**Kick-off: left prosthetic hand with sensing fingertips**

A group of rehabilitation clinics lends hands to its patients, owns them and repairs them in its own workshops. It wants a battery-powered, muscle-controlled left hand of adult size: 150 a year.

- It mates with the common forearm quick-disconnect: a 34 mm barrel that steps to 37 mm at 10.5 mm from its end, 20 latch balls of 2.5 mm at 5.5 mm, standing 0.55 mm proud, six 3 mm notches in the step for the forearm ring's teeth, and a four-pole coaxial plug.
- Supply: 7.4 V, 5 A at most, 15 W nominal.
- At most 210 mm from forearm to open fingertips, 90 mm across the palm, 800 g.
- Power, tripod and key grips under its own power. Fingers close within 1.2 s unloaded. One fingertip presses with 20 N, the thumb with 25 N.
- It carries 20 kg hooked close to the knuckles, or 2 kg on each fingertip, and holds both without current.
- A wrenched finger gives way, and the user can put it right.
- The user sets the wrist with the other hand: 270° of turn, 25° of bend each way. It then stays put under load. The hand comes off without tools, never by accident.
- The fingers sense contact up to 32 N and the thumb up to 40 N, and every digit senses objects within 8 mm. The thumb's signal can also go to the clinics' bench logger (four poles, 1.25 mm pitch).
- 500 grips a day for three years, in damp air, wiped but never washed.
- A technician swaps a finger with its drive in an hour, with hand tools.
- Cost aim: 7,000 euros a hand to build, and 40,000 euros for all tooling.

We have a general prototype and small-series shop: machining, grinding, gear cutting, sheet metal, welding, polymer printing, moulding, heat treatment and electronics assembly. Outside suppliers do casting, forging, plating and large injection tools.

# The design

**What the loads ask of a finger**

I start with the fingertip, because it sizes everything behind it. I take 42 mm from knuckle to middle joint and put the load 28 mm further on. One motor per finger is all that the palm holds, so the middle joint must follow the knuckle. A link across the finger does this: over 90° at the knuckle, the middle joint turns about 104°. The coupling costs torque. With the finger open the middle joint turns 1.34 times as fast as the knuckle, so the drive feels a lever of 42 + 28 × 2.34 = 108 mm. Two kilograms then ask 19.6 N × 0.108 m = 2.1 N m, and 20 N of grip about the same.

That torque must hold without current. A spur train needs a brake in each joint. A lead screw behind the knuckle holds by itself, but with a 10 mm lever its nut travels 14 mm over 90°. With nut and bearing that is about 24 mm ahead of the motor, where a worm takes 16.5 mm. The little finger's motor already ends only a few millimetres above the thumb's motor, which lies across the heel of the palm. So I choose an enclosed worm pair, the same in all six joints.

The worm is single-start, module 0.7 on an 8 mm pitch diameter. Its lead angle is 5°, and greased steel on bronze has a friction angle of about 7.5°, so it locks. It passes about 0.35 of the work with its bushes. With 22 teeth and a 12 mm motor with a 44:1 head, 9.2 mN m at 2 A gives 9.2 × 44 × 0.81 × 22 × 0.35 = 2.5 N m, or 23 N at the open fingertip. Speed is 15,300 / 44 / 22 = 15.8 rpm, or 95°/s. The thumb's 10 mm motors with 103:1 heads give 3.7 × 103 × 0.73 × 22 × 0.35 = 2.1 N m.

The tooth force is 2.5 N m / 7.7 mm = 325 N. For 500 grips a day I make the worm of hardened, polished 420 steel and the wheel of nickel-aluminium bronze, with hollowed flanks that wrap the worm and share the load along a line.

**A finger that gives way**

A self-locking drive breaks something when a finger is wrenched, unless it slips. I seat the wheel on a 9° cone on the axle, under a disc spring of 980 N, and set the nut for 4 N m. That is nearly twice the payload's torque, and 37 N at an open tip. The user pushes the finger back, and the drive finds its zero on the open stop.

A 4.5 mm square pin runs through the hollow axle and drives both sides of the finger. Its edges would crush nylon, so two arms of hard 301 strip, 1.5 mm thick, take the torque and spread it into the segment through a bond.

Sideways knocks need some give too. Each finger's drive swings up to 2° either way on a 4 mm shoulder screw in the chassis, and one rubber comb centres all four motors.

**The thumb**

Key grip and tripod grip need the thumb beside the palm and opposite the fingers. A thumb turned by hand saves a motor, but the memo asks for these grips under power. So the thumb has two drives: 70° about an upright axis and 60° of bending. A double fork of hardened 420 steel joins the two axles, 25 mm apart. The bending motor stands inside the thumb.

**Structure, and what the tooling money allows**

There are nine different nylon pieces: housings, segments, cores and shells. At 5,000 euros each, injection tools would take 45,000 euros, over the whole tooling budget. I sinter them in PA12 and bore, mill or ream only the seats. That leaves the money for the moulds that rubber and silicone cannot do without: pads, grips, comb, keypad, fingertips and gaiters.

The four knuckle housings are milled from 7075, because each carries its finger on a lug. With 32 N on an open fingertip I estimate 40 MPa in it. Sintered nylon breaks at 48, and its thin edge beside the screw's head might yield a little. The clutch slips only at 37 N there, and not at all against the open stop, so nylon leaves too little where a load can drop. 7075 yields above 400 MPa. In these housings the lid's screws go into M1.6 threads, and the lid sits 0.01 mm tight, where nylon takes 0.04. The metal adds about 30 g to the hand.

The chassis is milled from 7075, 4 mm thick. Two kilograms on each fingertip put about 9 N m on it at the window, where 37 × 4 mm remain: about 90 MPa. At the notch for the thumb's drive only some 20 mm of width are left and the moment is 11 N m. Four millimetres would give over 200 MPa at an inside corner, so a 7 mm spine runs past it, at about 70 MPa. The most loaded section is at the upper screws to the wrist, where about 10 × 7 mm remain beside the holes: some 140 MPa. The holes' edges may see twice that, still under the yield of 7075; fatigue there has to be worked out.

**A wrist that stays where it is put**

Friction would slip under this load. With the wrist straight, four loaded fingertips bend it with 78.5 N × 0.157 m = 12.3 N m. A rocker swings between two cheeks of the collar, and a sprung 4 mm cross bolt locks it straight or 30° to either side. At 10.5 mm from the pivot the bolt bears about 1,200 N: 97 MPa in shear and about 490 MPa in bending beside the cheek, so it is of hardened steel.

The same bolt holds down a pin that stands in one of 24 conical detents in the plug. One button therefore frees both turn and bend, and no load can ratchet the hand round. Fingertip loads twist the straight wrist with about 5.3 N m, 320 N on that pin at its 16.5 mm radius.

To take the hand off, the user turns it past the last working click. A sprung pin must first climb a 0.6 mm sill, which takes a firm twist. Only then does it take along a ring whose flutes let the 20 balls sink. The collar is 6061, with both cheeks in one piece so that each cross hole is reamed through in one pass. The plug is 420, hardened at its detents.

**Sensors, boards and leads**

Each digit has a small board with a barometer chip as force gauge and an infrared proximity chip, cast into silicone. Four-core leads run down inside the fingers to a multiplexer. The thumb's lead leaves the pad and ends in a four-pole socket, which takes either the multiplexer's outside lead or the logger's. The main board sits in the back cover with three keys; the middle one stops all motors through a latch. Four supply leads, each on a 3 A pole, and the twin core from the muscle electrodes pass the bending axis through a sleeve in the rocker. Leads to the back cover have loops of about 50 mm, so that they can be plugged while it stands open.

Motors, thrust bearings, disc springs, balls, standard pins, screws and connectors are bought.

**Assembly and repair**

Clutches and worm sets are built on the bench. Clutch and lid go into each housing, then the worm set is screwed into mesh and held by two cross pins. Finished fingers slide on to the chassis, one shoulder screw each; the comb goes over the motors from behind. The chassis is screwed to the rocker, then come shells, gaiters and clamp.

To swap a finger, the technician frees the gaiter's edge, takes out five palm screws and three cover screws, unplugs the leads, lifts off the comb, undoes the shoulder screw and draws the finger out with its drive.

**Check against the memo**

- Coupling: drawn to the given sizes. Its tolerances must be measured on a mating socket; to be tested.
- Supply: 7.4 V, met. The controller shares out 5 A; to be tested. All six motors at rated current would draw 3.2 A, or 24 W, so 15 W holds only as an average; to be tested. I must ask the clinics whether they count it so; if not, the controller has to run fewer motors at once.
- Size: about 196 mm from the plug's step, where the forearm ends, to the open middle fingertip, under 210; palm about 80 mm, under 90; met.
- Mass: my sum over the pieces is about 730 g, under 800 g; to be weighed.
- Grips: the thumb's two axes allow all three; to be tested.
- Closing: 90° in 0.95 s, under 1.2 s; met by calculation.
- Force: 23 N at one fingertip, against 20, and 2.1 N m / 70 mm = about 30 N at the thumb, against 25; met by calculation. With all four fingers sharing the current, each gives about 14 N.
- Payload: 2 kg asks 2.1 N m of a clutch set at 4. In a hook grip 49 N a finger at 25 mm asks 1.2 N m. The drives hold both without current; the whole chain is to be tested. With the wrist bent and the fingers half closed, the twist on the turn lock may reach 9 N m. That is about 545 N on its pin, for which the point and the seat in the collar are still to be calculated before release.
- Giving way: between its stops a finger slips at 4 N m. Pressed against its open or closed stop it can't give way: missed there. Both stops must yield on springs, stiff enough for finding zero, with travel behind them in which the clutch can slip; that travel has to be worked out. When the clutch slips, I estimate 835 MPa on the wheel's flanks, a quarter over what the bronze is rated to, so a tooth may bed in. Before release this needs a larger worm pair, because a slip torque low enough for this one, 2.5 N m, would let go below the 32 N that a fingertip must sense; then it is to be tested.
- Wrist: 315° of working turn, against 270°, and 30° each way, against 25°; met. Removal takes the button and a firm twist; that, and staying put under load, are to be tested.
- Sensing range: to be tested.
- Logger: the thumb's socket has four poles at 1.25 mm, as asked; fit and pole order must be checked on the clinics' plug.
- Three years of grips: to be tested. I estimate 510 MPa on the wheel's flanks in a power grip and 660 MPa at the motor's short peak, where cast tin bronzes are rated to about 425 to 520 MPa. So the wheel is of nickel-aluminium bronze, rated to about 660 MPa at such slow sliding. That leaves nothing over at the peak: wear of the wheel still comes first, and I can't count on three years. This bronze may also rub harder on the worm and on the clutch's cone, so the wheel's life, the 23 N at the fingertip and the slip at 4 N m have to be proved. That holds up the release, but not trials on the bench. The larger worm pair has to lower these pressures too.
- Damp: the larger metal pieces are anodised or stainless and the two large boards are to be varnished, but the hand is not sealed. To be tested.
- Finger swap in an hour: to be tested. The bonded gaiter is the slow part.
- Cost: not costed. Sintered nylon, one drive design for six joints and bought motors serve it. The milling of four knuckle housings goes against it, and has to be added up against 7,000 euros. The moulds for nine rubber and silicone pieces need quotes, to set against the 40,000 for tooling.

The weakest spot is the open stop, where the clutch can't slip. A load that drops on the finger there goes straight into the nylon segment, the housing's lug and the shoulder screw. The lug bears ten times its stress at 32 N. For the segment I have no figure yet, so I will load a finger against this stop first.

Open points, not yet drawn in the model that follows:
- Sprung stops: they hold up the release, and no patient gets a hand before.
- Larger worm pair: it holds up the release too, and room for it has to be found.

design.py (build123d, millimetres) builds the pieces and their assembly, and ends with product, the parts list, where each made piece names the folder of its shop programs. Its other words: bodies: what moves as one, the first standing still; joins: how the copies of a body hold; joints: a tree, each at 0 in the pose drawn; stops: copies that meet at the end of a range; loops: pins that close a linkage; couples: gears, screws, belts and cables; followers: pushed along until they touch; springs: their two ends; cables: drawn only; order: each copy with the way it comes from, and how far; show: about six seconds of the product at work; stands: false if it is held, hung or bolted down; mounted: what a wall, door or bench holds; bends: pressed aside as the other moves; part_of: the larger machine; carries: the load of its use; yearly: how many are made in a year; spec: the ratings, loads, sizes and flows of such a product; drives: what moves each axis; tools: tool points with their payload. Part 1 of 4:

FILE: design.py
"""Left myoelectric hand with six worm drives, a locking wrist and sensing fingertips."""
from functools import cache
from math import acos, asin, atan, atan2, cos, degrees, hypot, pi, radians, sin, sqrt, tan

from build123d import *


# ---- Wrist plug and collar: the common prosthetic quick-disconnect, 34 / 37 mm with 20 balls
PLUG_D, PLUG_STEP_D, PLUG_STEP_Z, PLUG_H = 34, 37, 10.5, 16
BALLS, BALL_D, BALL_SEAT, BALL_Z, BALL_R, BALL_TURN = 20, 2.5, 2.55, 5.5, 16.3, 6
BALL_MOUTH, BALL_LIP = 2.25, 0.2  # each ball floats in a hole through the wall, behind a lip that keeps it in
PLUG_NOTCHES, PLUG_NOTCH_D, PLUG_NOTCH_R, PLUG_NOTCH_H = 6, 3, 18.6, 1.5  # the forearm ring's teeth enter them
COLLAR_D, COLLAR_Z, COLLAR_TOP = 52, 17, 21.5
BAND_D, BAND_Z, BAND_NECK_D = 53, 22.8, 51
BAND_NOTCH_D, BAND_NOTCH_DEPTH, BAND_NOTCH_AT = 2, 0.4, (0, -COLLAR_D / 2, COLLAR_TOP)
HUB_D, HUB_SEAT, LIP_D, LIP_TOP = 49.4, 49.32, 47.4, 18  # knurled flange that the gaiter's clamp is pressed on
RIM_D, DECK_Z, RIM_TOP = 46.2, 24, 25  # seat of the gaiter
HEM_D, CLAMP_BORE = 50.3, 49.5  # the clamp squeezes the gaiter's hem by 20%
BEAD_D, BEAD_SPAN = 44.4, (COLLAR_TOP, 23)  # groove in which the gaiter's bead is hooked
SPIGOT_D, SPIGOT_PLAY, COAX_D, COAX_NECK_D = 18, 0.1, 14, 12.8  # the supply's plug passes the neck
BUSH_D, BUSH_FLANGE_D, BUSH_TIGHT, THRUST_WASHER_D = 21, 23.6, 0.08, 24
CLIP_Z, CLIP_T, CLIP_GROOVE_D = 1.8, 1.2, 17  # DIN 471 18 x 1.2
SHIM_D, SHIM_T, SHIM_TOP = 25, 1, 4  # DIN 988
CLIP_SPAN = (CLIP_Z, CLIP_Z + CLIP_T + 0.1)
# A sprung lock ring holds the balls 0.55 proud, in the forearm ring's groove. In the last 9 degrees of the hand's turn a pin in the collar
# takes the ring along by its dog: a flute comes behind each ball, the balls sink flush and the hand pulls off. The last detent keeps it so,
# until the hand is pushed on again and turned back
CAGE_BORE, CAGE_TOP, LOCK_RING_D, LOCK_RING_BORE, LOCK_RING_H = 30.4, 8.2, 2 * BALL_R - BALL_D, 23.8, 4
FLUTE_D, FLUTE_DEPTH, UNLOCK, WRIST_TURN = 4, 0.6, 180 / BALLS, (-150, 180)
FLUTE_R = (LOCK_RING_D + FLUTE_D) / 2 - FLUTE_DEPTH
DOG_R, DOG_D, DOG_L, DOG_Z, DOG_SEAT, DOG_HOLE = 13.3, 1.5, 12, 4.5, 1.55, 3.6
RELEASE_D, RELEASE_TURN, TRACK_W, TRACK_DEPTH = 2.5, 28, 2.8, 2
# The pin is sprung with 74 to 90 N, and past the last working click it meets a sill in its track. Only a firm twist, three times that of a click,
# lifts it on to the sill and so to the dog. Its blunt point climbs at 40 degrees, and so doesn't jam
RELEASE_TIP_D, RELEASE_RAMP = 0.9, 40
SILL_H, RELEASE_BORE, RELEASE_BODY, RELEASE_LIFT = 0.6, 5.2, (17.2, 23.2), 0.8
RELEASE_SPRING_D, RELEASE_SPRING_WIRE, RELEASE_SPRING_FITTED, RELEASE_STEM_D = 5, 1, 10.2, 2.8
DOG_TURN = RELEASE_TURN + WRIST_TURN[1] - UNLOCK + 2 * degrees(asin((DOG_D + RELEASE_D) / 4 / DOG_R))
RING_SPRING_D, RING_SPRING_WIRE, RING_SPRING_FITTED, RING_SPRING_LEAN, RING_SPRING_ROOM = 2.3, 0.3, 7.5, 17, 2.5
# Two plungers of 12 to 18 N click into conical detents with 0.5 N m, before friction. A third detent takes the turn lock, a pin that the wrist's bolt
# holds down, so that the hand turns only while the button is pressed. 2 kg on each fingertip is 5.3 N m: 320 N and 250 MPa on its point
DETENTS, DETENT_R, DETENT_D, POINT_ANGLE, POINT_TIP_D, TURN_LOCK_D, TURN_LOCK_TURN = 24, 16.5, 2.4, 82, 1.1, 2.5, 140.5
PLUNGER_TURNS = [TURN_LOCK_TURN + clicks * 360 / DETENTS for clicks in (5, 12)]
PLUNGERS = [(DETENT_R * cos(radians(a)), DETENT_R * sin(radians(a))) for a in PLUNGER_TURNS]
JOURNAL_PLAY = 0.03  # of a ground journal in its bush, taken off the shaft
BOND = 0.04  # play of a bonded seat
LEAD_IN = 0.3
INSERT_D, INSERT_L = 3, 3  # M2, melted into the nylon
RUN = 0.04  # running clearance of turned seats, taken off the shaft
PLUG_OUTSIDE = [(16, 0), (16.5, 0.5), (16.5, 2.5), (PLUG_D / 2, 3), (PLUG_D / 2, PLUG_STEP_Z), (PLUG_STEP_D / 2 - 0.3, PLUG_STEP_Z),
                (PLUG_STEP_D / 2, PLUG_STEP_Z + 0.3), (PLUG_STEP_D / 2, PLUG_H)]
PLUG_INSIDE = [(CAGE_BORE / 2 + 0.3, 0), (CAGE_BORE / 2, 0.3), (CAGE_BORE / 2, CAGE_TOP), (BUSH_D / 2 + 0.3, CAGE_TOP), (BUSH_D / 2, CAGE_TOP + 0.3), (BUSH_D / 2, PLUG_H)]

# ---- Wrist flexion: a rocker between two cheeks, locked by a waisted cross bolt
WRIST_Z, WRIST_RANGE, WRIST_PIN_D, WRIST_PIN_SEAT, WRIST_BUSH_D, WRIST_BUSH_L = 36, 30, 4, 3.97, 6, 6
ROCKER_HALF, ROCKER_R, SECTOR_R, SECTOR_T, SECTOR_ANGLE = 8, 8, 14.5, 7.5, 48
END_HOLE_DEPTH = 5  # the two end holes are blind: behind them the slot's ends stop the bolt's waist, in line with the holes
CHEEK_X, CHEEK_T, CHEEK_Y, CHEEK_TOP, CHEEK_EDGE = 8.2, 7, (-6.5, 14.5), 41.5, 1.5
CHEEK_OUTLINE = [(CHEEK_Y[0], DECK_Z), (CHEEK_Y[1], DECK_Z), (CHEEK_Y[1], CHEEK_TOP, 4), (CHEEK_Y[0], CHEEK_TOP, 5.5)]
WELL_L, WELL_CORNER = 39, 4.2  # between the cheeks, for the rocker's sector
BOLT_Y, BOLT_D, BOLT_HOLE, BOLT_WAIST, BOLT_SLOT, BOLT_STROKE = 10.5, 4 - JOURNAL_PLAY, 4, 2.6, 2.7, 5
BOLT_ENDS, BOLT_WAIST_X, BOLT_CLIP_X = (-31.5, 17), (-4.8, 3.4), CHEEK_X + CHEEK_T
BOLT_NECK_D, BOLT_RAMP, TURN_LOCK_PLAY = 2.2, 30, 0.1  # pressed, the bolt lets the turn lock rise into its neck; its ramp pushes it down again
BOLT_CLIP_D, BOLT_CLIP_SPAN = 3.2, (BOLT_CLIP_X - 0.05, BOLT_CLIP_X + 0.6)  # DIN 6799 3.2
BUTTON_D, BUTTON_BORE, BUTTON_X, SPRING_SEAT_X = 10, 3.9, -33.5, -28
SPRING_D, SPRING_WIRE, SPRING_FITTED = 6.7, 0.7, -BOLT_CLIP_X - SPRING_SEAT_X  # 12 N at rest, 20 N pressed
WIRE_HOLE_D, WIRE_HOLE_TILT, WIRE_SLOT = 5, 30, 2  # the leads are laid in through the slot, which the chassis shuts
ROCKER_SCREWS, ROCKER_TAP_DEPTH, ROCKER_DRILL_DEPTH = [(x, z) for x in (-5.2, 5.2) for z in (-5, 5)], 5.8, 7

# ---- Worm drive, the same in all six joints: axle along X, worm along Z behind it
# Tooth force: 325 N at the motor's peak, 520 N when the clutch slips. On one tooth alone that is 230 and 370 MPa at the root, in bronze that yields at 450.
# The flanks wrap the worm over 4.3 mm: 360 MPa at the rated torque, 510 in a power grip and 660 at the motor's peak.
# The backlash lets the centres close by 0.13; seats and fixture stray by 0.07.
MODULE, TEETH, PRESSURE_ANGLE, BACKLASH = 0.7, 22, 25, 0.12
WORM_PITCH_D, WORM_HALF = 8, 4
LEAD, LEAD_ANGLE = pi * MODULE, degrees(atan(MODULE / WORM_PITCH_D))
WORM_D, WORM_ROOT_D, THROAT_D, WHEEL_D = WORM_PITCH_D + 2 * MODULE, WORM_PITCH_D - 2.4 * MODULE, MODULE * (TEETH + 2), 17.1
WORM_GROOVE_TIP, HOB_D, FLANK_STOCK = 0.32, WORM_PITCH_D + 2.7 * MODULE, 0.25
WORM_Y = (MODULE * TEETH + WORM_PITCH_D) / 2
WORM_TOP, WORM_FOOT = 5, -5.5  # shoulders for the top bush and the thrust bearing
WORM_FLOAT, AXLE_FLOAT = 0.1, 0.15  # end play, between machined faces
TANG, TANG_SOCKET, TANG_DEPTH = 2, (3.2, 2.05, 0.55), 3  # the socket is closed, so that the worm's foot is a full round journal
# Bore, outside, width. A grip thrusts the worm into an F5-10M (830 N static); the bronze bushes bear 30 MPa at most.
TOP_BUSH, THRUST_BEARING, AXLE_BUSH = (4, 7, 3), (5, 10, 4), (7.2, 11, 1.7)
BUSH_FLANGE = (12.6, 0.5)
NOSE_D, NOSE_PITCH, NOSE_L, MOTOR_FACE, MOTOR_D = 10, 0.5, 2.5, -16.5, 12
RING_D, RING_TOP, RING_SEAT_TOP, RING_THREAD = 12.2, -8, -7.7, 4
CROSS_PIN_D, CROSS_PIN_L, CROSS_PIN_X, CROSS_PIN_Y, CROSS_PIN_Z, CROSS_BOSS_D = 2, 10, 5.8, 7.2, -11, 4.2  # two pins take the ring's thrust and torque
CROSS_PIN_FLOOR, PUNCH_D, PUNCH_Z = CROSS_PIN_Y - 0.2, 1.1, CROSS_PIN_Z + 0.4  # a punch drives them out from the front
FINGER_MOTOR_L, THUMB_MOTOR_L = 45, 33
AXLE_HALF, AXLE_SEAT_D, GEAR_ROOM_HALF, GEAR_ROOM_D = 6.5, 8, 4.6, 17.4
# A square pin through the hollow axle carries the torque to both sides: 180 MPa on its edges at the motor's peak. Pulled out, it frees the digit.
SQUARE, SQUARE_HOLE, SQUARE_CORNER, SQUARE_HALF, SQUARE_TAP_DEPTH = 4.5, 4.52, 0.4, 8, 5
AXLE_SCREW = (3, 4, 6, 0.8, 1.5)  # thread, length, head, its height, key
# Overload clutch: a disc spring, 1.2 high when free, presses the wheel on the axle's cone with 980 N.
# The nut is set for a slip at 4 N m and thread-locked; 32 N on an open finger asks 3.5 N m.
CONE_D, CONE_ANGLE, CONE_X, WHEEL_X, NUT_X = 8.6, 9, (-4.2, 2), (-2.4, 2.4), (3.3, 4.4)
DISC_D, DISC_BORE, DISC_T = 15, 8.2, 0.8
# The lid's rim is a light press in its bored seat. Two screws, good for 200 N each, hold it against the wheel's 72 N of thrust.
LID_D, LID_TIGHT, LID_EAR_D, LID_EAR_PLAY, LID_CORNER, LID_SCREW_R, LID_SCREW_TURN = 18.2, 0.04, 4, 0.2, 1.1, 10.7, 52
LID_SCREW = (1.6, 6, 3, 0.7, 0.9)  # thread, length, head, its height, key
# The knuckles' housings are of metal: the same lid sits only 0.01 tight in a wider seat, and its screws go into M1.6 threads.
HOUSING_LID_EASE, HOUSING_SCREW, HOUSING_TAP_DEPTH = 0.03, (1.6, 5, 3, 0.7, 0.9), 5.6
LID_SCREW_HOLE, LID_SCREW_SUNK, LID_PILOT, LID_PILOT_DEPTH = 1.7, 0.05, 1.3, 6.7
LID_SCREWS = [(side * LID_SCREW_R * cos(radians(LID_SCREW_TURN)), side * LID_SCREW_R * sin(radians(LID_SCREW_TURN))) for side in (-1, 1)]
NECK_HALF, NECK_Z, NECK_BEVEL = 7.3, (-25.5, RING_SEAT_TOP + 2.3), 0.9
BARREL_R, BARREL_HALF, RIM_EDGE, SIDE_PLAY = 10.5, 6.3, 0.9, 0.2

# ---- Fingers: knuckle x and z, fan, length of the proximal segment, and its flexion from upright
KNUCKLE_Y, LONG, SHORT = -12, 42, 35
FINGERS = {"index": (-24.2, 130, 3, LONG, 30), "middle": (-5.3, 130.5, 5, LONG, 28),
           "ring": (13.2, 126.5, 8, LONG, 27), "little": (31.7, 122, 12.5, SHORT, 28)}
OPEN, KNUCKLE_RANGE, FRONT_EDGE = 12, 90, 10.6  # the segment's back stops on the housing's top, its front edge on a lug
# Lug and neck straddle the chassis, and give sideways about a shoulder screw
SPREAD_Z, SPREAD, LUG_R, LUG_BORE, LUG_Y, LUG_HEAD_SEAT, LUG_HEAD_Y = -17, 2, 5.7, 4, (-5.2, -0.4), 6.4, -3.7
LUG_SECTION = [(side * x, y) for side in (-1, 1) for x, y in [(LUG_R, 6), (LUG_R, -2.7), (2.5, LUG_Y[0])][::side]]
SLOT_TOP, SLOT_CORNER, GUSSET_Z, GUSSET_WAY = -12, 1.5, -13.6, (0, -0.35, 1)
BRIDGE = [(-2.7, -13.2), (8, -13.2), (8, -7), (5, -7), (-2.7, -9.5)]  # as wide as the neck, over the slot
ANCHOR_R, ANCHOR_ANGLE, CRANK_R, CRANK_ANGLE = 11.7, -6, 10.8, 40  # crossed four-bar
LINK_LENGTH, LINK_KNEES = {LONG: 40.3, SHORT: 33.7}, {LONG: [(4.4, 5), (-0.4, 31)], SHORT: [(5.8, 9), (-1, 24)]}
LINK_T, LINK_W, LINK_EYE_R, LINK_SLOT, LINK_PIN_D = 3, 3.4, 2.1, 3.6, 2
ARM_T, ARM_W, ARM_L, GLUE_LINE = SQUARE_HALF - AXLE_HALF, 10, 15, 0.15
LINK_HOLE, LINK_PIN_L = 2.05, 8
FINGER_HALF, CHEEK_R, FORK_R, FORK_GAP, FORK_DEPTH = 8.9, 7.2, 6, 9.5, 11.7
SLEEVE_D, SLEEVE_HEAD_D, SLEEVE_HEAD_T, SLEEVE_SEAT, SLEEVE_BORE = 5, 7, 0.9, 6.7, 3.3
GRIP_PROUD, GRIP_SUNK, GRIP_RIB_PITCH = 0.25, 1, 1.7
SEAM_W, SEAM_PROUD = 0.4, 0.1  # fine seam down the palm side of grips and caps
TONGUE_HALF, TONGUE_R, HEEL_R = 4.5, 6.8, 2.3
CAP_BASE = Plane((0, 0, 10.5), x_dir=(1, 0, 0), z_dir=(0, sin(radians(20)), cos(radians(20))))
STUB_HALF, STUB_Y, STUB_Z = 4.8, (-2.9, 5), (7, 30)  # core inside the cap
STUB_TAPER_Z, STUB_TAPER = 20, 15  # deepest behind the sensor's lead, its back falls away toward the tip
SENSOR_W, SENSOR_L, SENSOR_T, SENSOR_ROOM, SENSOR_Z, SENSOR_LEAD_Y = 7, 13, 0.8, 2, 22, -5
SENSOR_CHIPS = {"proximity": ((0, 3.4), 3.95, 0.75), "barometer": ((-1, -1.6), 3, 0.9)}  # place, width, height

# ---- Thumb: it turns about an upright axis and bends about a level one
THUMB_AXIS, THUMB_BEARING, ROTATOR_Z, ROTATOR_TURN = (-20, -18), 20, 54, 1.5
FLEX_OFFSET, FLEX_Z, THUMB_OFFSET = 25, 62, 36
THUMB_MOTOR_X = THUMB_OFFSET - FLEX_OFFSET - WORM_Y
THUMB_TURN, THUMB_FLEX = (0, 70), (-45, 15)
# Stops on which both drives find their zero, drawn about the axle; the first two corners lie on the carrier's flank
TURN_STOP = [(-4, 5.9), (-7, 7.4), (-3.5, 9.7), (0.5, 10.2), (0.5, 6.4)]
FLEX_STOPS = ([(-2.3, -7.1), (1.5, -10), (-9, -10), (-9, -7.1)], [(5, 5), (9.6, 2.7), (8.2, 6.2), (5, 9), (2, 10), (2, 6.6)])
# Gussets that tie each barrel to its motor's neck, between the ways of the cross pins' punch
ROTATOR_GUSSET, THUMB_GUSSET = [(-6, -8), (-6, -13.5, 3), (6, -18), (6, -8)], [(-3, -9), (6, -18), (6, -9)]
CARRIER_HALF, CARRIER_R, CARRIER_WEB, CARRIER_CORNER, HEAD_SEAT_D = 9.5, 5, (11.2, 13.8), 2.1, 6.4
THUMB_TWIST, CUFF_Z, CUFF_SEAT_R, CUFF_SEAT_Z, SEAM_Z, SEAM_TILT = -32, 93.5, 10.6, 88, 113, 12
CUFF_BEAD_R, CUFF_BEAD_SPAN, CUFF_STRETCH = 9.8, (90, 92), 0.6  # groove in which the bead of the gaiter's cuff lies, stretched by 6%
TIP_SPIGOT_Z, TIP_SCREW_Z, TIP_SCREW_TURN, TIP_SCREW_R = 103, 105.5, 145, 10.2
THUMB_GROOVES_Z = (98.5, 103.3, 108)
PAD_AT, PAD_LEAN, PAD_L, PAD_W, PAD_BASE_T = (4.2, 0, 130.3), 12, 26, 15, 4.5

# ---- Chassis and what is screwed to it
CHASSIS_BACK, CHASSIS_T = -8.3, 4
NECK_FRONT = CHASSIS_BACK - KNUCKLE_Y + 0.1
NOTCH_X, NOTCH_Z = -3, (ROTATOR_Z - 7.5, ROTATOR_Z + 7.5)
SPINE_T, SPINE_X, SPINE_Z = 7, -7.8, (WRIST_Z, NOTCH_Z[1])
ROTATOR_SCREWS, ROTATOR_LUG_T = [(-22.5, 65), (-13.5, 65), (-19, 43.6)], 4
CHASSIS_WINDOW = [(-25, 74, 3), (-9, 74, 3), (-9, 85, 3), (-25, 85, 3)]
THUMB_LEAD_HOLE, GROMMET_D = (-3.5, 67.5), 8  # the lead's plug passes the hole before the split grommet goes in
MOUNT_Z, MOUNT_H, MOUNT_BACK, MOUNT_END, MOUNT_SLOT = 91, 8, 7.3, 1.6, 11.4
SPACER_D, SPACER_WALL, SPACER_L = 2.5, 0.2, 26
# A push on the back of a finger tips its drive. Its motor then bears through the rubber on a rib across the back cover, which spares the lug
MOUNT_RIB_W = 6.8
BUS_WINDOW_X, BUS_WINDOW_Y, BUS_PLUG_Z = (-10.5, -4.5), (9.3, 13), 90.5  # the bus lead is threaded through the rib
WASHER_BORE, WASHER_D, WASHER_T = 2.2, 5, 0.3  # ISO 7089 M2

# ---- Outer forms. A row is z, x from, x to, y from, y to, fullness in front and behind, rise across x, thenar swell
PALM = ((COLLAR_TOP, -26, 26, -26, 26, 2, 2, 0, 0), (26, -26, 26, -26, 26, 2, 2, 0, 0), (33, -29, 26, -26, 24, 2.1, 2.3, 0, 3),
        (42, -34, 26, -25, 22, 2.3, 2.9, 0, 10), (52, -37, 27.5, -24, 22, 2.5, 3.4, 0, 14), (62, -38.5, 29.5, -23, 22, 2.7, 3.5, 0, 14),
        (72, -39, 32.5, -23, 22, 2.8, 3.5, 0, 9), (82, -39, 35, -23, 22, 3, 3.5, -1, 0), (95, -38.5, 37, -23, 20, 3.2, 3.5, -5, 0),
        (108, -37, 38.5, -23, 16, 3.4, 3.6, -10, 0), (116, -36, 39, -22, 12.5, 3.8, 3.8, -12, 0), (121, -35, 39, -20, 9, 4.2, 4.4, -14, 0))
MOUND = ((50, 37, 39, -7, 14, 2, 2, 44, 0), (53.5, 22, 29, -12, 19, 2.2, 2.2, 46, 0), (57, 9, 23, -15, 18, 2.3, 2.3, 38, 0),
         (61.5, -3, 19.5, -15.5, 16, 2.3, 2.3, 28, 0), (66, -12, 16.5, -15, 14.5, 2.2, 2.2, 20, 0), (71.8, -14.5, 14, -14, 14, 2, 2, 13, 0),
         (78.5, -14.5, 13, -13.5, 13.5, 2, 2, 7, 0), (85.5, -13, 13, -13, 13, 2, 2, 3, 0), (CUFF_Z, -12.5, 12.5, -12.5, 12.5, 2, 2, 0, 0))
THUMB = ((CUFF_Z, -11.8, 12.8, -12, 12, 2.1, 2.1, 0, 0), (100, -11, 11.2, -11.5, 11.5, 2.2, 2.2, 0, 0), (113, -9.6, 7.5, -10, 10, 2.3, 2.3, -4, 0),
         (120, -7.2, 5.8, -8.5, 8.5, 2.3, 2.3, -1, 0), (126, -5, 5.4, -7.5, 7.5, 2.3, 2.3, 0, 0), (132, -4, 4.8, -6.2, 6.2, 2.3, 2.3, 0, 0),
         (135.5, -2.8, 3.8, -4.6, 4.6, 2.2, 2.2, 0, 0), (137.5, -1.2, 2.2, -2.4, 2.4, 2, 2, 0, 0), (138.1, 0.1, 0.9, -0.6, 0.6, 2, 2, 0, 0))
FINGERTIP = ((3, -7.4, 7.4, -7.2, 6.4, 2.7, 2.7, 0, 0), (12, -7.7, 7.7, -7.2, 6.8, 2.6, 2.6, 0, 0), (20, -7.5, 7.5, -6.4, 6.5, 2.5, 2.5, 0, 0),
             (28, -6.8, 6.8, -5.2, 5.4, 2.6, 2.5, 0, 0), (32.5, -5.8, 5.8, -4, 4.2, 2.5, 2.4, 0, 0), (35, -4.2, 4.2, -2.8, 2.8, 2.3, 2.3, 0, 0),
             (36.1, -2.3, 2.3, -1.5, 1.5, 2.1, 2.1, 0, 0), (36.5, -0.6, 0.6, -0.4, 0.4, 2, 2, 0, 0))
THUMB_PAD = ((0, -11.5, 11.5, -6.3, 6.3, 2.4, 2.4, 0, 0), (2, -12.7, 12.7, -7.2, 7.2, 2.4, 2.4, 0, 0),
             (PAD_BASE_T, -PAD_L / 2, PAD_L / 2, -PAD_W / 2, PAD_W / 2, 2.4, 2.4, 0, 0), (7.5, -11, 11, -6.5, 6.5, 2.3, 2.3, 0, 0),
             (9.6, -7, 7, -4.2, 4.2, 2.1, 2.1, 0, 0), (10.5, -3.4, 3.4, -2, 2, 2, 2, 0, 0), (10.7, -0.8, 0.8, -0.5, 0.5, 2, 2, 0, 0))
THENAR_TURN, THENAR_SPAN, THENAR_WAY = 232, 46, 243

# ---- Shells, pad and gaiter. Outlines are (x, z, corner radius)
SHELL_WALL, GAITER_WALL, LEDGE_WALL, LEDGE_SPAN = 2.1, 1.9, 3.6, (-2.2, 3.2)
EDGE_BEAD_DEPTHS, EDGE_BEAD_SPAN = (1.1, 2.6), (-0.8, 2)  # the heel gaiter's edge is bonded into a groove, under the shells' rim
# A pleat lies inward on the collar, deepest at palm and back. It pays out 11 mm, so that the wrist's 30 degrees stretch the outer side by 3% only
PLEAT_T, PLEAT_GAP, PLEAT_ROOM = RIM_TOP - DECK_Z, 0.6, (44.2, 36.8)
BELLOWS_WALL, BELLOWS_CELL_DEPTH, LAP_W, LAP_T = 1.55, 0.55, 3, 1  # the thumb gaiter's root is bonded over a neck on the heel gaiter
NECK_NOTCH = [(10, 46), (24, 56, 3), (24, 67, 3), (10, 75)]  # the neck is shorter where the thumb's barrel swings past
SPLIT_Y = 1  # seam between palm shell and back cover
PALM_EDGE = [(-55, 80), (-5.5, 80, 8), (-2, 48, 10), (55, 48), (55, 140), (-55, 140)]
BACK_EDGE = [(-55, 66), (-18, 48, 20), (55, 48), (55, 140), (-55, 140)]
PAD_OUTLINE = [(-34, 86.5, 2), (-2.5, 84.5, 9), (1.5, 54.5, 7), (50, 53), (50, 97.5), (0, 107.5, 180), (-34, 109.5, 4)]
PAD_PROUD, PAD_SUNK, PAD_GROOVE, PAD_WRAP_Y = 0.3, 1.1, 0.6, -7
PAD_LINES = [((-38, 92.2), (9, 87.8), (45, 80.5)), ((2, 71.6), (20, 67.8), (36, 63.5)),
             ((22, 92.5), (28, 91.4), (40, 88.8)), ((20, 76), (28, 74), (38, 71)), ((14, 59.4), (21, 57.8), (34, 54.8))]
KNUCKLE_LINE, SCALLOP_R = ((-45, 113), (9, 109.4), (48, 101)), 3.5
PALM_SCREWS, PALM_SCREW_Y = [(-14.4, 106), (4.9, 103.6), (-21.7, 93.3), (-1.4, 87), (5.4, 67.7)], -20.4
CELL_PITCH, CELL_RIB, CELL_DEPTH = 6.8, 0.8, 0.75
FOLD_ROWS, FOLD_HALF, FOLD_PROUD, FOLD_WALL, FOLD_ROUND = (4, 5, 6, 7), 1.25, 1.1, 0.9, 0.45
WEB_TURN, WEB_FOLD = 40, 2.5  # toward the web behind the thumb the folds grow so much taller
CUFF_RIM_R, CUFF_RIM_Z = 13.1, 91
# raised border, and the rolled edge under the shells, as (turn, z)
BORDER_H, BORDER_W, BORDER_SIDE = 1, (2.8, 1.8), (-1.1, 0.7)
HEEL_BORDERS = [[(245, 79), (246, 73), (246, 68), (243.5, 65.2)], [(235, 39.8), (245, 37), (257, 36), (277, 37), (298, 38)], [(turn, 46) for turn in range(285, 450, 15)]]
MOUND_BORDER = [(297.5, 54.3), (293, 56), (275, 58.5), (257, 58.5), (245, 56.5), (240, 54), (238, 52.7)]

# ---- Boards and keypad in the back of the hand
MAIN_AT, MAIN_SIZE, MAIN_SCREWS = (-4, 15, 69.5), (48, 35, 1.6), [(-19.5, -6), (19.5, -6)]
MUX_AT, MUX_T, MUX_SCREWS = (-1, 11.1, 103), 0.8, [(-14, -3.6), (13, -3.6)]
MUX_OUTLINE = [(-26, -7), (26, -7), (26, 1), (21, 7), (-21, 7), (-26, 1)]
KEYS, KEY_D, KEYPAD_Y, KEYPAD_SIZE = [(-12, 9), (0, 9), (12, 9)], 8, 18.4, (36, 13)
SOCKET_SIZES = {"finger": (10, 4.3, 2.9), "thumb": (8, 4.3, 2.9), "sensor": (6, 4.3, 2.9), "supply": (12.8, 6.1, 2)}  # JST SH; Molex Pico-Lock 1.5
POLES, PLUG_OUT = {"finger": 8, "thumb": 6, "sensor": 4, "supply": 6}, 2
# socket: kind, place on its board, and its turn; at 0 the mouth faces the wrist
MAIN_SOCKETS = {"index": ("finger", -18, 10, 0), "middle": ("finger", -6, 10, 0), "ring": ("finger", 6, 10, 0), "little": ("finger", 18, 10, 0),
                "thumb rotation": ("thumb", 11, -4, -90), "thumb flexion": ("thumb", -11, -12.2, 180), "supply": ("supply", 2.5, -13.5, 0), "bus": ("sensor", -1, -2.6, 180)}
MUX_SOCKETS = {"index": ("sensor", -15.3, 4.2, 180), "middle": ("sensor", -7.3, 4.2, 180), "ring": ("sensor", 8.5, 4.2, 180), "little": ("sensor", 21.5, -2.8, 180),
               "spare": ("sensor", -23, -3, -90), "bus": ("sensor", -6.5, -4.2, 0)}
SPARE_NOTCH_Z, SPARE_NOTCH_Y, SPARE_NOTCH_W = 100, 2, 1.6  # open to the cover's rim


# ---- Frames
FRONT = Plane.XZ  # sketches in (x, z); its normal points out of the palm
LOW = (Align.CENTER, Align.CENTER, Align.MIN)
ON_AXLE = Plane.YZ.location
THUMB_FRAME = Pos(*THUMB_AXIS) * Rot(0, 0, THUMB_BEARING)
CARRIER = THUMB_FRAME * Pos(0, 0, ROTATOR_Z)
ROTATOR = CARRIER * Rot(0, 0, -ROTATOR_TURN) * Plane((0, 0, 0), (0, 0, 1), (-1, 0, 0)).location
UPRIGHT = THUMB_FRAME * Pos(-THUMB_OFFSET, 0, 0)
IN_THUMB = Plane((THUMB_OFFSET - FLEX_OFFSET, 0, FLEX_Z), (0, -1, 0), (0, 0, -1)).location
FLEXOR = UPRIGHT * IN_THUMB
TWIST = Rot(0, 0, THUMB_TWIST)
SEAM = TWIST * Pos(0, 0, SEAM_Z) * Rot(0, SEAM_TILT, 0)
ON_MAIN, ON_MUX = Pos(*MAIN_AT) * FRONT.location, Pos(*MUX_AT) * FRONT.location
IN_BORE = Pos(THUMB_MOTOR_X, 0)
TIP_SCREW = IN_BORE * Rot(0, 0, TIP_SCREW_TURN) * Pos(TIP_SCREW_R, 0, TIP_SCREW_Z) * Rot(0, 90, 0)
DOG, RELEASE_PIN = (Rot(0, 0, turn) * Pos(DOG_R, 0) for turn in (DOG_TURN, RELEASE_TURN))
TURN_LOCK = Rot(0, 0, TURN_LOCK_TURN) * Pos(DETENT_R, 0)
RING_SPRING = DOG * Rot(0, 0, RING_SPRING_LEAN) * Pos(0, DOG_D / 2, CAGE_TOP + RING_SPRING_ROOM / 2) * Rot(-90, 0, 0)
ON_TIP = TWIST * Pos(*PAD_AT) * Rot(0, 90 - PAD_LEAN, 0)


def knuckle(name):
    x, z, fan, _, _ = FINGERS[name]
    return Pos(x, KNUCKLE_Y, z) * Rot(0, fan, 0)


def motor_x(name, z):
    """Where a finger's motor crosses the height z."""
    x, top, fan, _, _ = FINGERS[name]
    return x - (top - z) * tan(radians(fan))


def flexed(radius, angle):
    """(y, z) of a point that leans toward the palm by an angle from upright."""
    return -radius * sin(radians(angle)), radius * cos(radians(angle))


ANCHOR, CRANK = flexed(ANCHOR_R, ANCHOR_ANGLE), flexed(CRANK_R, CRANK_ANGLE)
COVER_SCREWS = [(round((motor_x(a, MOUNT_Z) + motor_x(b, MOUNT_Z)) / 2, 1), MOUNT_Z) for a, b in zip(FINGERS, list(FINGERS)[1:])]


def four_bar(length, flexion):
    """Angle of the middle joint, and lean of the link, at a flexion of the knuckle."""
    joint = flexed(length, flexion)
    dy, dz = ANCHOR[0] - joint[0], ANCHOR[1] - joint[1]
    span = hypot(dy, dz)
    crank = degrees(atan2(-dy, dz)) % 360 - degrees(acos((CRANK_R ** 2 + span ** 2 - LINK_LENGTH[length] ** 2) / (2 * CRANK_R * span)))
    pin = flexed(CRANK_R, crank)
    return crank - CRANK_ANGLE - flexion, degrees(atan2(dy - pin[0], pin[1] - dz))


# ---- Sketches and features
def profile(plane, corners, grow=0):
    """A polygon on a plane; a third number rounds that corner."""
    flat = [c[:2] for c in corners]
    if sum(a[0] * b[1] - a[1] * b[0] for a, b in zip(flat, flat[1:] + flat[:1])) < 0:
        flat.reverse()
    with BuildSketch(plane) as sketch:
        Polygon(*flat, align=None)
        for corner in corners:
            if len(corner) > 2:
                fillet(sketch.vertices().sort_by_distance((*corner[:2], 0))[0], corner[2])
        if grow:
            offset(amount=grow)
    return sketch.sketch


def half_section(points):
    """(radius, z) points of a turned piece."""
    return profile(Plane.XZ, list(points))


def ring_section(bore, outside, low, high):
    return half_section([(bore / 2, low), (outside / 2, low), (outside / 2, high), (bore / 2, high)])


def arc_strip(plane, points, width):
    with BuildSketch(plane) as sketch:
        SlotArc(Edge.make_three_point_arc(*points), width)
    return sketch.sketch


def boss(d, at, along, length, mode=Mode.ADD):
    with Locations(Plane(at, z_dir=along)):
        Cylinder(d / 2, length, align=LOW, mode=mode)


def bore(d, at, along, depth):
    boss(d, at, along, depth, Mode.SUBTRACT)


def drilled(d, at, along, depth, point=118):
    """A blind hole that ends in the drill's point; depth is that of the full diameter."""
    shape = [(0, -0.01), (d / 2, -0.01), *([(d / 2, depth)] if depth else []), (0, depth + d / 2 / tan(radians(point / 2)))]
    revolve(Plane(at, z_dir=along).location * half_section(shape), Axis(at, along), mode=Mode.SUBTRACT)


def block(xs, ys, zs, mode=Mode.ADD):
    with Locations((sum(xs) / 2, sum(ys) / 2, sum(zs) / 2)):
        Box(abs(xs[1] - xs[0]), abs(ys[1] - ys[0]), abs(zs[1] - zs[0]), mode=mode)


def through(sketch, low, high):
    """A sketch on FRONT drawn out from y = low to y = high, as a tool."""
    return Compound([Solid.extrude(face.moved(Pos(0, low, 0)), (0, high - low, 0)) for face in sketch.faces()])


# ---- Lofted forms
@cache
def stations(rows):
    """Distance of each row along the form, and slopes that never overshoot the rows."""
    steps = [hypot(abs(b[0] - a[0]) + abs(b[7] - a[7]) / 4, max(abs(v - u) for u, v in zip(a[1:5], b[1:5])) * 0.7) for a, b in zip(rows, rows[1:])]
    rates = [[(v - u) / h for u, v in zip(a, b)] for a, b, h in zip(rows, rows[1:], steps)]
    slopes = [rates[0], *([2 * p * q / (p + q) if p * q > 0 else 0 for p, q in zip(a, b)] for a, b in zip(rates, rates[1:])), rates[-1]]
    return [sum(steps[:k]) for k in range(len(rows))], slopes


@cache
def row_at(rows, run):
    marks, slopes = stations(rows)
    k = max([0] + [i for i, mark in enumerate(marks[:-1]) if mark <= run])
    h = marks[k + 1] - marks[k]
    t = (run - marks[k]) / h
    return [(1 + 2 * t) * (1 - t) ** 2 * a + t * (1 - t) ** 2 * h * p + t * t * (3 - 2 * t) * b + t * t * (t - 1) * h * q
            for a, b, p, q in zip(rows[k], rows[k + 1], slopes[k], slopes[k + 1])]


def run_at(rows, z):
    marks = stations(rows)[0]
    k = max(i for i, row in enumerate(rows[:-1]) if row[0] <= z)
    return marks[k] + (marks[k + 1] - marks[k]) * (z - rows[k][0]) / (rows[k + 1][0] - rows[k][0])


def spot(rows, run, turn):
    """The point of a form's skin at a distance along it and an angle round it."""
    z, x0, x1, y0, y1, front, back, rise, swell = row_at(rows, run)
    c, s = cos(radians(turn)), sin(radians(turn))
    power = back if s > 0 else front
    r = (abs(c) ** power + abs(s) ** power) ** (-1 / power)
    swell *= cos(min(abs(turn % 360 - THENAR_TURN) / THENAR_SPAN, 1) * pi / 2) ** 2
    return Vector((x0 + x1 + (x1 - x0) * r * c) / 2 + swell * cos(radians(THENAR_WAY)),
                  (y0 + y1 + (y1 - y0) * r * s) / 2 + swell * sin(radians(THENAR_WAY)), z + rise / 2 * r * c)


def outward(rows, run, turn):
    return (spot(rows, run, turn + 4) - spot(rows, run, turn - 4)).cross(spot(rows, run + 2, turn) - spot(rows, run - 2, turn)).normalized()


def girdle(rows, run, wall=0, web=0, count=36):
    """Points round a form's section, set in by a wall, and set out toward the thumb's web."""
    _, x0, x1, *_, rise, _ = row_at(rows, run)
    normal, points = Vector(-rise, 0, x1 - x0).normalized(), []
    for turn in (93 + 360 * k / count for k in range(count)):
        point = spot(rows, run, turn)
        if wall:
            way = outward(rows, run, turn)
            way -= normal * way.dot(normal)
            point -= way.normalized() * (wall / max(way.length, 0.7) - web * max(0, cos(radians(turn - WEB_TURN))) ** 2)
        points.append(point)
    return points


def hoop(rows, run, wall=0, web=0):
    points = girdle(rows, run, wall, web)
    return Wire([Edge.make_spline(points, periodic=True, parameters=list(range(len(points) + 1)))])


@cache
def form(rows, wall=0, short=0, sections=20):
    """The solid lofted through the rows; with a wall, the room inside it; short stops it before its top."""
    length = stations(rows)[0][-1] - short
    return Solid.make_loft([hoop(rows, length * k / (sections - 1), wall) for k in range(sections)])


@cache
def mound(wall=0):
    """The elbow round the thumb's root. Its sections fan too far for a loft, so its skin is laid through their points."""
    length = stations(MOUND)[0][-1]
    net = [girdle(MOUND, length * k / 29, wall) for k in range(30)]
    skin = Face.make_surface_from_array_of_points([row + row[:1] for row in net], 0.1, min_deg=3)
    ends = [Face(Wire([edge])) for edge in skin.edges() if edge.is_closed]
    return Solid(Shell([skin, *ends])).fix()


def honeycomb(rows, columns, first, last, depth, wanted):
    """Tools for the gaiter's hexagonal cells, between two distances along a form."""
    cells, step = [], 360 / columns
    for column in range(columns):
        for k in range(int((last - first) / CELL_PITCH) + 1):
            run, turn = first + (k + column % 2 / 2) * CELL_PITCH, column * step
            if run > last or not wanted(run, turn):
                continue
            normal = outward(rows, run, turn)
            floor = spot(rows, run, turn) - normal * depth
            size = 1 - CELL_RIB / CELL_PITCH
            corners = [spot(rows, run + v * size * CELL_PITCH / 2, turn + u * size * step / 3) for u, v in ((2, 0), (1, 1), (-1, 1), (-2, 0), (-1, -1), (1, -1))]
            cells.append(Solid.extrude(Face(Wire.make_polygon([p - normal * (p - floor).dot(normal) for p in corners])), normal * 2))
    return cells


def bead(rows, way):
    """A rib with an arched crest on a form, through (turn, z) points."""
    places = [(rows, run_at(rows, z), turn) for turn, z in way]
    path = Edge.make_spline([spot(*place) for place in places])
    with BuildLine() as section:
        crest = ThreePointArc((BORDER_SIDE[1], -BORDER_W[1] / 2), (BORDER_H, 0), (BORDER_SIDE[1], BORDER_W[1] / 2))
        Polyline(crest @ 1, (BORDER_SIDE[0], BORDER_W[0] / 2), (BORDER_SIDE[0], -BORDER_W[0] / 2), crest @ 0)
    ups = [outward(*place) for place in places]
    planes = [Plane(spot(*place), x_dir=up, z_dir=up.cross(path.tangent_at(spot(*place))).cross(up)) for place, up in zip(places, ups)]
    return Solid.make_loft([plane * section.wire() for plane in planes])


def fold(rows, run, wall=0):
    """A raised band all round a form; with a wall, the room inside it."""
    crest = Face(hoop(rows, run, wall - FOLD_PROUD, WEB_FOLD))
    way = crest.normal_at() * (FOLD_HALF - wall)
    if wall:
        return Solid.extrude(crest.moved(Pos(-way)), way * 2)
    return Solid.make_loft([hoop(rows, run, FOLD_ROUND * side ** 4 - FOLD_PROUD, WEB_FOLD).moved(Pos(way * side)) for side in (-1, -0.7, 0, 0.7, 1)])


# ---- Fingers
def finger_rows(length):
    w = FINGER_HALF
    return ((-9, -w, w, -8, 15, 9, 4, 0, 0), (10, -w, w, -7.8, 14.8, 9, 3.4, 0, 0), (length / 2 + 3, -w, w, -7.9, 9.8 + (LONG - length) / 7, 4.2, 3.2, 0, 0),
            (length - 7, -7.9, 7.9, -7.8, 7.4, 4, 3.6, 0, 0), (length + 7, -7.2, 7.2, -7.2, 7.2, 4, 4, 0, 0))


def grip_outline(length, grow=0):
    """The rubber band, seen from the side: across the palm side, then up both flanks."""
    low = 15 + (length - SHORT) * 0.6
    return profile(Plane.YZ, [(-12, 14), (-7, 14, 1), (-4, low + 2, 3), (6, low + 4.5, 0.8), (3, length - 5.5, 1.5), (-4, length - 10, 3), (-6, length - 14.8, 1), (-12, length - 14.8)], grow)


def proximal(length):
    inner = BARREL_HALF + SIDE_PLAY
    with BuildPart() as part:
        add(form(finger_rows(length), sections=10))
        side = [(-CHEEK_R, -CHEEK_R, CHEEK_R - 0.1), (3.6, -CHEEK_R, CHEEK_R - 0.2), (12.6, 4, 4), (12.6, 9), (16, 12), (16, length - 20), (FORK_R, length - 3, 8), (FORK_R, length + FORK_R, FORK_R - 0.1),
                (-FORK_R, length + FORK_R, FORK_R - 0.1), (-FORK_R, length - 11, 1.5), (-10, length - 14.5), (-10, 12), (-CHEEK_R, 6)]
        extrude(profile(Plane.YZ, side), 12, both=True, mode=Mode.INTERSECT)
        # seat of the grip
        add(extrude(grip_outline(length, 0.1), 12, both=True, mode=Mode.PRIVATE) - form(finger_rows(length), GRIP_SUNK, sections=10), mode=Mode.SUBTRACT)
        # room for the knuckle between the cheeks
        bore(2 * BARREL_R + 1, (-inner, 0, 0), (1, 0, 0), 2 * inner)
        heel = [(y, BARREL_R / cos(radians(OPEN)) - y * tan(radians(OPEN))) for y in (20, 0)]
        extrude(profile(Plane.YZ, [(-12, -10), (20, -10), *heel, (-1, FRONT_EDGE), (-12, FRONT_EDGE)]), inner, both=True, mode=Mode.SUBTRACT)
        # hollow for link and lead
        hollow = [(-5.4, 5), (13, 5), (12.8, 10), (8.8, 19), (6, length - 10), (4, length - 7), (-5.4, length - 7)]
        extrude(profile(Plane.YZ, hollow), 4.2, both=True, mode=Mode.SUBTRACT)
        block((-6.4, 0), (5.8, 9.4), (5, 15), Mode.SUBTRACT)
        bore(3, (0, *flexed(ANCHOR_R, ANCHOR_ANGLE - 28.5)), (1, 0, 0), 12)  # the anchor pin is pressed in through it
        # fork, with a notch for the link
        fork = [(-12, length - FORK_DEPTH), (-7, length - FORK_DEPTH), (-5.8, length - 12.4), (-2, length - 12.4), (4, length - 7.4), (12, length - 7.4), (12, length + 9), (-12, length + 9)]
        extrude(profile(Plane.YZ, fork), FORK_GAP / 2, both=True, mode=Mode.SUBTRACT)
        channel = [(-10, length - 9.2), (-4.4, length - 19.8), (0, 5), (14, 5), (13.6, 11), (10.2, 18.5), (6.2, length - 7), (0, length - 7)]
        extrude(profile(Plane.YZ, channel), 2, both=True, mode=Mode.SUBTRACT)
        bore(SLEEVE_D, (-12, 0, length), (1, 0, 0), 24)
        for way in (-1, 1):
            bore(SLEEVE_HEAD_D + 0.4, (way * SLEEVE_SEAT, 0, length), (way, 0, 0), 3)
            # pocket in which the drive arm is bonded, and the way of the square pin
            block((way * (inner - GLUE_LINE), way * (SQUARE_HALF + GLUE_LINE)), (-ARM_W / 2 - GLUE_LINE, ARM_W / 2 + GLUE_LINE), (-10, ARM_L + GLUE_LINE), Mode.SUBTRACT)
            bore(HEAD_SEAT_D, (way * 12, 0, 0), (-way, 0, 0), 5)
    return part.part


def make_proximal():
    return proximal(LONG)


def make_short_proximal():
    return proximal(SHORT)


def seam(skin, span):
    """A thin slice from the middle of a form's palm side."""
    with BuildPart() as part:
        add(skin)
        block((-SEAM_W / 2, SEAM_W / 2), (-12, 0), span, Mode.INTERSECT)
    return part.part


def grip(length):
    rows = finger_rows(length)
    with BuildPart() as grooves:
        with Locations(Pos(0, 4, length - 6.6) * Rot(-6, 0, 0)):
            with Locations(*[(0, 0, -k * GRIP_RIB_PITCH) for k in range(int((length - 22) / GRIP_RIB_PITCH))]):
                Box(24, 20, 0.7)
        add(form(rows, 0.18, sections=10), mode=Mode.SUBTRACT)
    with BuildPart() as part:
        add([form(rows, -GRIP_PROUD, sections=10), seam(form(rows, -GRIP_PROUD - SEAM_PROUD, sections=10), (5, length))])
        extrude(grip_outline(length), 12, both=True, mode=Mode.INTERSECT)
        add(form(rows, GRIP_SUNK, sections=10), mode=Mode.SUBTRACT)
        add(grooves.part, mode=Mode.SUBTRACT)
    return part.part


def make_grip():
    return grip(LONG)


def make_short_grip():
    return grip(SHORT)


def stub():
    section = [(-STUB_HALF, STUB_Y[0], 1), (STUB_HALF, STUB_Y[0], 1), (STUB_HALF, STUB_Y[1], 3), (-STUB_HALF, STUB_Y[1], 3)]
    with BuildPart() as part:
        extrude(profile(Plane.XY.offset(STUB_Z[0]), section), STUB_Z[1] - STUB_Z[0])
        split(bisect_by=Plane(Pos(0, STUB_Y[1], STUB_TAPER_Z) * Rot(STUB_TAPER, 0, 0) * FRONT.location), keep=Keep.TOP)
    return part.part


def fingertip_blank():
    with BuildPart() as part:
        add(form(FINGERTIP, 0.2, 12, 8))
        split(bisect_by=CAP_BASE, keep=Keep.BOTTOM)
        split(bisect_by=CAP_BASE.offset(-3.4), keep=Keep.TOP)
        with BuildSketch(Plane.YZ):
            Circle(TONGUE_R)
            add(profile(Plane.XY, [(-6.4, -2.2), (CRANK[0] - HEEL_R - 0.4, CRANK[1] + 1, HEEL_R), (-6, 12.4), (5, 7.5), (5, 0)]))
        extrude(amount=TONGUE_HALF, both=True)
        add(stub())
    return part.part


IN_CORE = Pos(0, STUB_Y[0] + SENSOR_ROOM, SENSOR_Z) * Rot(90, 0, 0)
IN_PAD = Pos(0, 0, PAD_BASE_T) * Rot(0, 0, -90)


def sensor_bed():
    with BuildPart() as part:
        Box(SENSOR_W + 0.4, SENSOR_L + 0.4, SENSOR_ROOM, align=LOW)
    return part.part


def sensor_fill():
    """The silicone that fills the bed above the board, and lies on both chips."""
    with BuildPart() as part:
        add(sensor_bed())
        split(bisect_by=Plane.XY.offset(SENSOR_T), keep=Keep.TOP)
        for place, width, height in SENSOR_CHIPS.values():
            with Locations((*place, SENSOR_T)):
                Box(width, width, height, align=LOW, mode=Mode.SUBTRACT)
    return part.part


def make_fingertip_core():
    with BuildPart() as part:
        add(fingertip_blank())
        # slot for the link
        extrude(profile(Plane.YZ, [(-12, -8), (8, -8), (8, -1), (4.6, 1), (4.6, 6), (-5, 11.4), (-12, 11.4)]), LINK_SLOT / 2, both=True, mode=Mode.SUBTRACT)
        bore(SLEEVE_D, (-8, 0, 0), (1, 0, 0), 16)
        bore(LINK_PIN_D, (-8, *CRANK), (1, 0, 0), 16)
        # bed of the sensor board and way of its lead
        add(IN_CORE * sensor_bed(), mode=Mode.SUBTRACT)
        block((-2, 2), (-1.2, 1.2), (5, 20), Mode.SUBTRACT)
    return part.part


def make_fingertip_cap():
    with BuildPart() as part:
        add([form(FINGERTIP, sections=24), seam(form(FINGERTIP, -SEAM_PROUD, 3), (5, 33))])
        split(bisect_by=CAP_BASE, keep=Keep.TOP)
        add(stub(), mode=Mode.SUBTRACT)
        add(IN_CORE * sensor_fill())
    return part.part

# ---- Gear housings
def gearcase(edge):
    """Barrel, worm case and motor neck as one blank."""
    back, rear = WORM_Y + BARREL_HALF, WORM_Y + NECK_HALF
    with BuildPart() as neck:
        extrude(profile(Plane.XY.offset(NECK_Z[0]), [(-NECK_HALF, NECK_FRONT, 4), (NECK_HALF, NECK_FRONT, 4), (NECK_HALF, rear, 7.2), (-NECK_HALF, rear, 7.2)]), NECK_Z[1] - NECK_Z[0])
        chamfer(neck.edges().group_by(Axis.Z)[-1], NECK_BEVEL)
    with BuildPart() as part:
        with BuildSketch(Plane.YZ):
            Circle(BARREL_R)
            add(profile(Plane.XY, [(0, -BARREL_R), (back, -BARREL_R, 2), (back, BARREL_R, 6.5), (0, BARREL_R)]))
        extrude(amount=BARREL_HALF, both=True)
        for side, radius in ((0, edge), (-1, min(edge, RIM_EDGE))):
            fillet(part.faces().sort_by(Axis.X)[side].edges(), radius)
        extrude(profile(Plane.XY, [(-6.6, -12), (6.6, -12), (6.6, back + 0.2, 6), (-6.6, back + 0.2, 6)]), 12, both=True, mode=Mode.INTERSECT)
        add(neck.part)
        boss(LID_EAR_D, (GEAR_ROOM_HALF, *LID_SCREWS[0]), (-1, 0, 0), LID_PILOT_DEPTH)
        for x in (-CROSS_PIN_X, CROSS_PIN_X):
            boss(CROSS_BOSS_D, (x, CROSS_PIN_Y, CROSS_PIN_Z), (0, 1, 0), CROSS_PIN_L)
    return part.part


def lid_outline(plane, d, ear_d):
    """A disc with two ears."""
    with BuildSketch(plane) as sketch:
        Circle(d / 2)
        SlotCenterToCenter(2 * LID_SCREW_R, ear_d, rotation=LID_SCREW_TURN)
        fillet([v for v in sketch.edges().filter_by(GeomType.LINE).vertices() if hypot(v.X, v.Y) < LID_SCREW_R], LID_CORNER)
    return sketch.sketch


def lid_seat(ease=0):
    return lid_outline(Plane.YZ.offset(GEAR_ROOM_HALF), LID_D + ease, LID_EAR_D + LID_EAR_PLAY)


@cache
def gear_rooms(mouth=NECK_Z[0], metal=False):
    """Stepped bores for wheel and worm, each with its shoulders, the worm's with a lead-in, and the holes of the cross pins."""
    top = WORM_TOP + TOP_BUSH[2]
    axle_r, flange_r, top_r, seat = ((d + BOND) / 2 for d in (AXLE_BUSH[1], BUSH_FLANGE[0], TOP_BUSH[1], RING_D))
    foot_r = THRUST_BEARING[1] / 2 + 0.2
    with BuildPart() as part:
        wheel = [(0, -BARREL_HALF - 0.1), (axle_r, -BARREL_HALF - 0.1), (axle_r, -GEAR_ROOM_HALF - BUSH_FLANGE[1]),
                 (flange_r, -GEAR_ROOM_HALF - BUSH_FLANGE[1]), (flange_r, -GEAR_ROOM_HALF),
                 (GEAR_ROOM_D / 2, -GEAR_ROOM_HALF), (GEAR_ROOM_D / 2, BARREL_HALF), (0, BARREL_HALF)]
        revolve(ON_AXLE * half_section(wheel), Axis.X)
        extrude(lid_seat(HOUSING_LID_EASE if metal else 0), 4)
        for place in LID_SCREWS:
            boss(LID_PILOT, (BARREL_HALF, *place), (-1, 0, 0), LID_PILOT_DEPTH)
            if metal:
                boss(HOUSING_SCREW[0], (BARREL_HALF, *place), (-1, 0, 0), HOUSING_TAP_DEPTH)
        worm = [(0, top + 0.4), (2.2, top + 0.4), (2.2, top), (top_r, top), (top_r, WORM_TOP), (WORM_D / 2 + 0.2, WORM_TOP - 0.8),
                (WORM_D / 2 + 0.2, WORM_FOOT + 0.5), (foot_r, WORM_FOOT + 0.2), (foot_r, RING_SEAT_TOP), (seat, RING_SEAT_TOP), (seat, mouth + 0.3), (seat + 0.3, mouth), (0, mouth)]
        revolve(Pos(0, WORM_Y) * Rot(0, 0, 90) * half_section(worm), Axis((0, WORM_Y, 0), (0, 0, 1)))
        for x in (-CROSS_PIN_X, CROSS_PIN_X):
            boss(CROSS_PIN_D, (x, CROSS_PIN_FLOOR, CROSS_PIN_Z), (0, 1, 0), 14)
            boss(PUNCH_D, (x, CROSS_PIN_FLOOR, PUNCH_Z), (0, -1, 0), 4)
    return part.part


def chassis_slot():
    return profile(Plane.YZ, [(LUG_Y[1], NECK_Z[0] - 2, SLOT_CORNER), (NECK_FRONT, NECK_Z[0] - 2, SLOT_CORNER), (NECK_FRONT, SLOT_TOP, SLOT_CORNER), (LUG_Y[1], SLOT_TOP, SLOT_CORNER)])


def punch_ways():
    """The holes for the cross pins' punch, carried on through the bridge."""
    for x in (-CROSS_PIN_X, CROSS_PIN_X):
        bore(PUNCH_D, (x, CROSS_PIN_FLOOR, PUNCH_Z), (0, -1, 0), 11.3)


def make_knuckle_housing():
    with BuildPart() as lug:
        with BuildSketch(FRONT):
            SlotCenterPoint((0, GUSSET_Z), (0, SPREAD_Z), 2 * LUG_R)
        extrude(amount=10, both=True)
        extrude(profile(Plane.XY.offset(GUSSET_Z), LUG_SECTION), -12, mode=Mode.INTERSECT)
    with BuildPart() as part:
        add(gearcase(0.7))
        # lug on which the closed finger stops
        extrude(Rot(OPEN + KNUCKLE_RANGE, 0, 0) * profile(Plane.YZ, [(0, 9.5), (-3, FRONT_EDGE, 3), (-7.4, FRONT_EDGE, 0.3), (-8.2, 4)]), 5.4, both=True)
        # ears of the link's anchor
        ear = [(ANCHOR[0] - 4.4, 8.6), (ANCHOR[0] + 5, 8.6), (ANCHOR[0] + 1.5, ANCHOR[1] + 2.5, 2.4), (ANCHOR[0] - 1.5, ANCHOR[1] + 2.5, 2.4)]
        extrude(profile(Plane.YZ, ear), 3.9, both=True)
        extrude(profile(Plane.YZ, [(-10, 4.4), (-3.1, 9.3, 9), (3.4, 9.3), (6.5, 11), (6.5, 16), (-10, 16)]), LINK_SLOT / 2, both=True, mode=Mode.SUBTRACT)
        bore(LINK_PIN_D, (-5, *ANCHOR), (1, 0, 0), 10)
        # lug with gusset and bridge, and the slot for the chassis
        add(lug.part)
        extrude(profile(Plane.XY.offset(GUSSET_Z), LUG_SECTION), 7, dir=Vector(GUSSET_WAY).normalized())
        extrude(profile(Plane.YZ, BRIDGE), NECK_HALF, both=True)
        extrude(chassis_slot(), FINGER_HALF, both=True, mode=Mode.SUBTRACT)
        punch_ways()
        with Locations(Plane((0, LUG_Y[0] - 1, SPREAD_Z), z_dir=(0, -1, 0))):
            CounterBoreHole(LUG_BORE / 2, LUG_HEAD_SEAT / 2, LUG_HEAD_Y - LUG_Y[0] + 1, LUG_Y[1] - LUG_Y[0] + 2)
        # recess in which the sensor lead swings
        with BuildSketch(Plane.YZ.offset(-BARREL_HALF + 0.6)):
            add(profile(Plane.XY, [(0, 0), (-10, 7), (-10, 12), (12, 12), (12, -4.8, 2), (3.4, -4.8)]))
            Circle(6.6, mode=Mode.SUBTRACT)
        extrude(amount=-2, mode=Mode.SUBTRACT)
        add(gear_rooms(metal=True), mode=Mode.SUBTRACT)
    return part.part


def stop_lug(at, corners):
    """A lug on a gear case's closed side, against which the thumb's carrier stops; at is the carrier's fork at that end of its travel."""
    extrude(at * profile(Plane.XY.offset(-GEAR_ROOM_HALF), corners), -4.2)


def make_rotator_housing():
    with BuildPart() as lugs:
        outline = [(-26, 68, 3), (-10, 68, 3), (-10, 52), (-15.5, 48), (-15.5, 40.3, 3), (-22.5, 40.3, 3), (-26, 50)]
        extrude(profile(FRONT.offset(-CHASSIS_BACK), outline), -ROTATOR_LUG_T)
        block((-26, -12), (CHASSIS_BACK, -2), (ROTATOR_Z - 7.8, ROTATOR_Z + 7.8))
        for x, z in ROTATOR_SCREWS:
            bore(2.9, (x, CHASSIS_BACK, z), (0, 1, 0), ROTATOR_LUG_T)
    with BuildPart() as part:
        add(gearcase(1.4))
        extrude(profile(Plane.YZ, BRIDGE), NECK_HALF, both=True)
        extrude(profile(Plane.YZ, ROTATOR_GUSSET), GEAR_ROOM_HALF, both=True)
        punch_ways()
        add(ROTATOR.inverse() * lugs.part)
        for turn, side in zip(THUMB_TURN, (1, -1)):
            stop_lug(ROTATOR.inverse() * CARRIER * Rot(0, 0, turn), [(x, side * y) for x, y in TURN_STOP])
        add(gear_rooms(), mode=Mode.SUBTRACT)
    return part.part
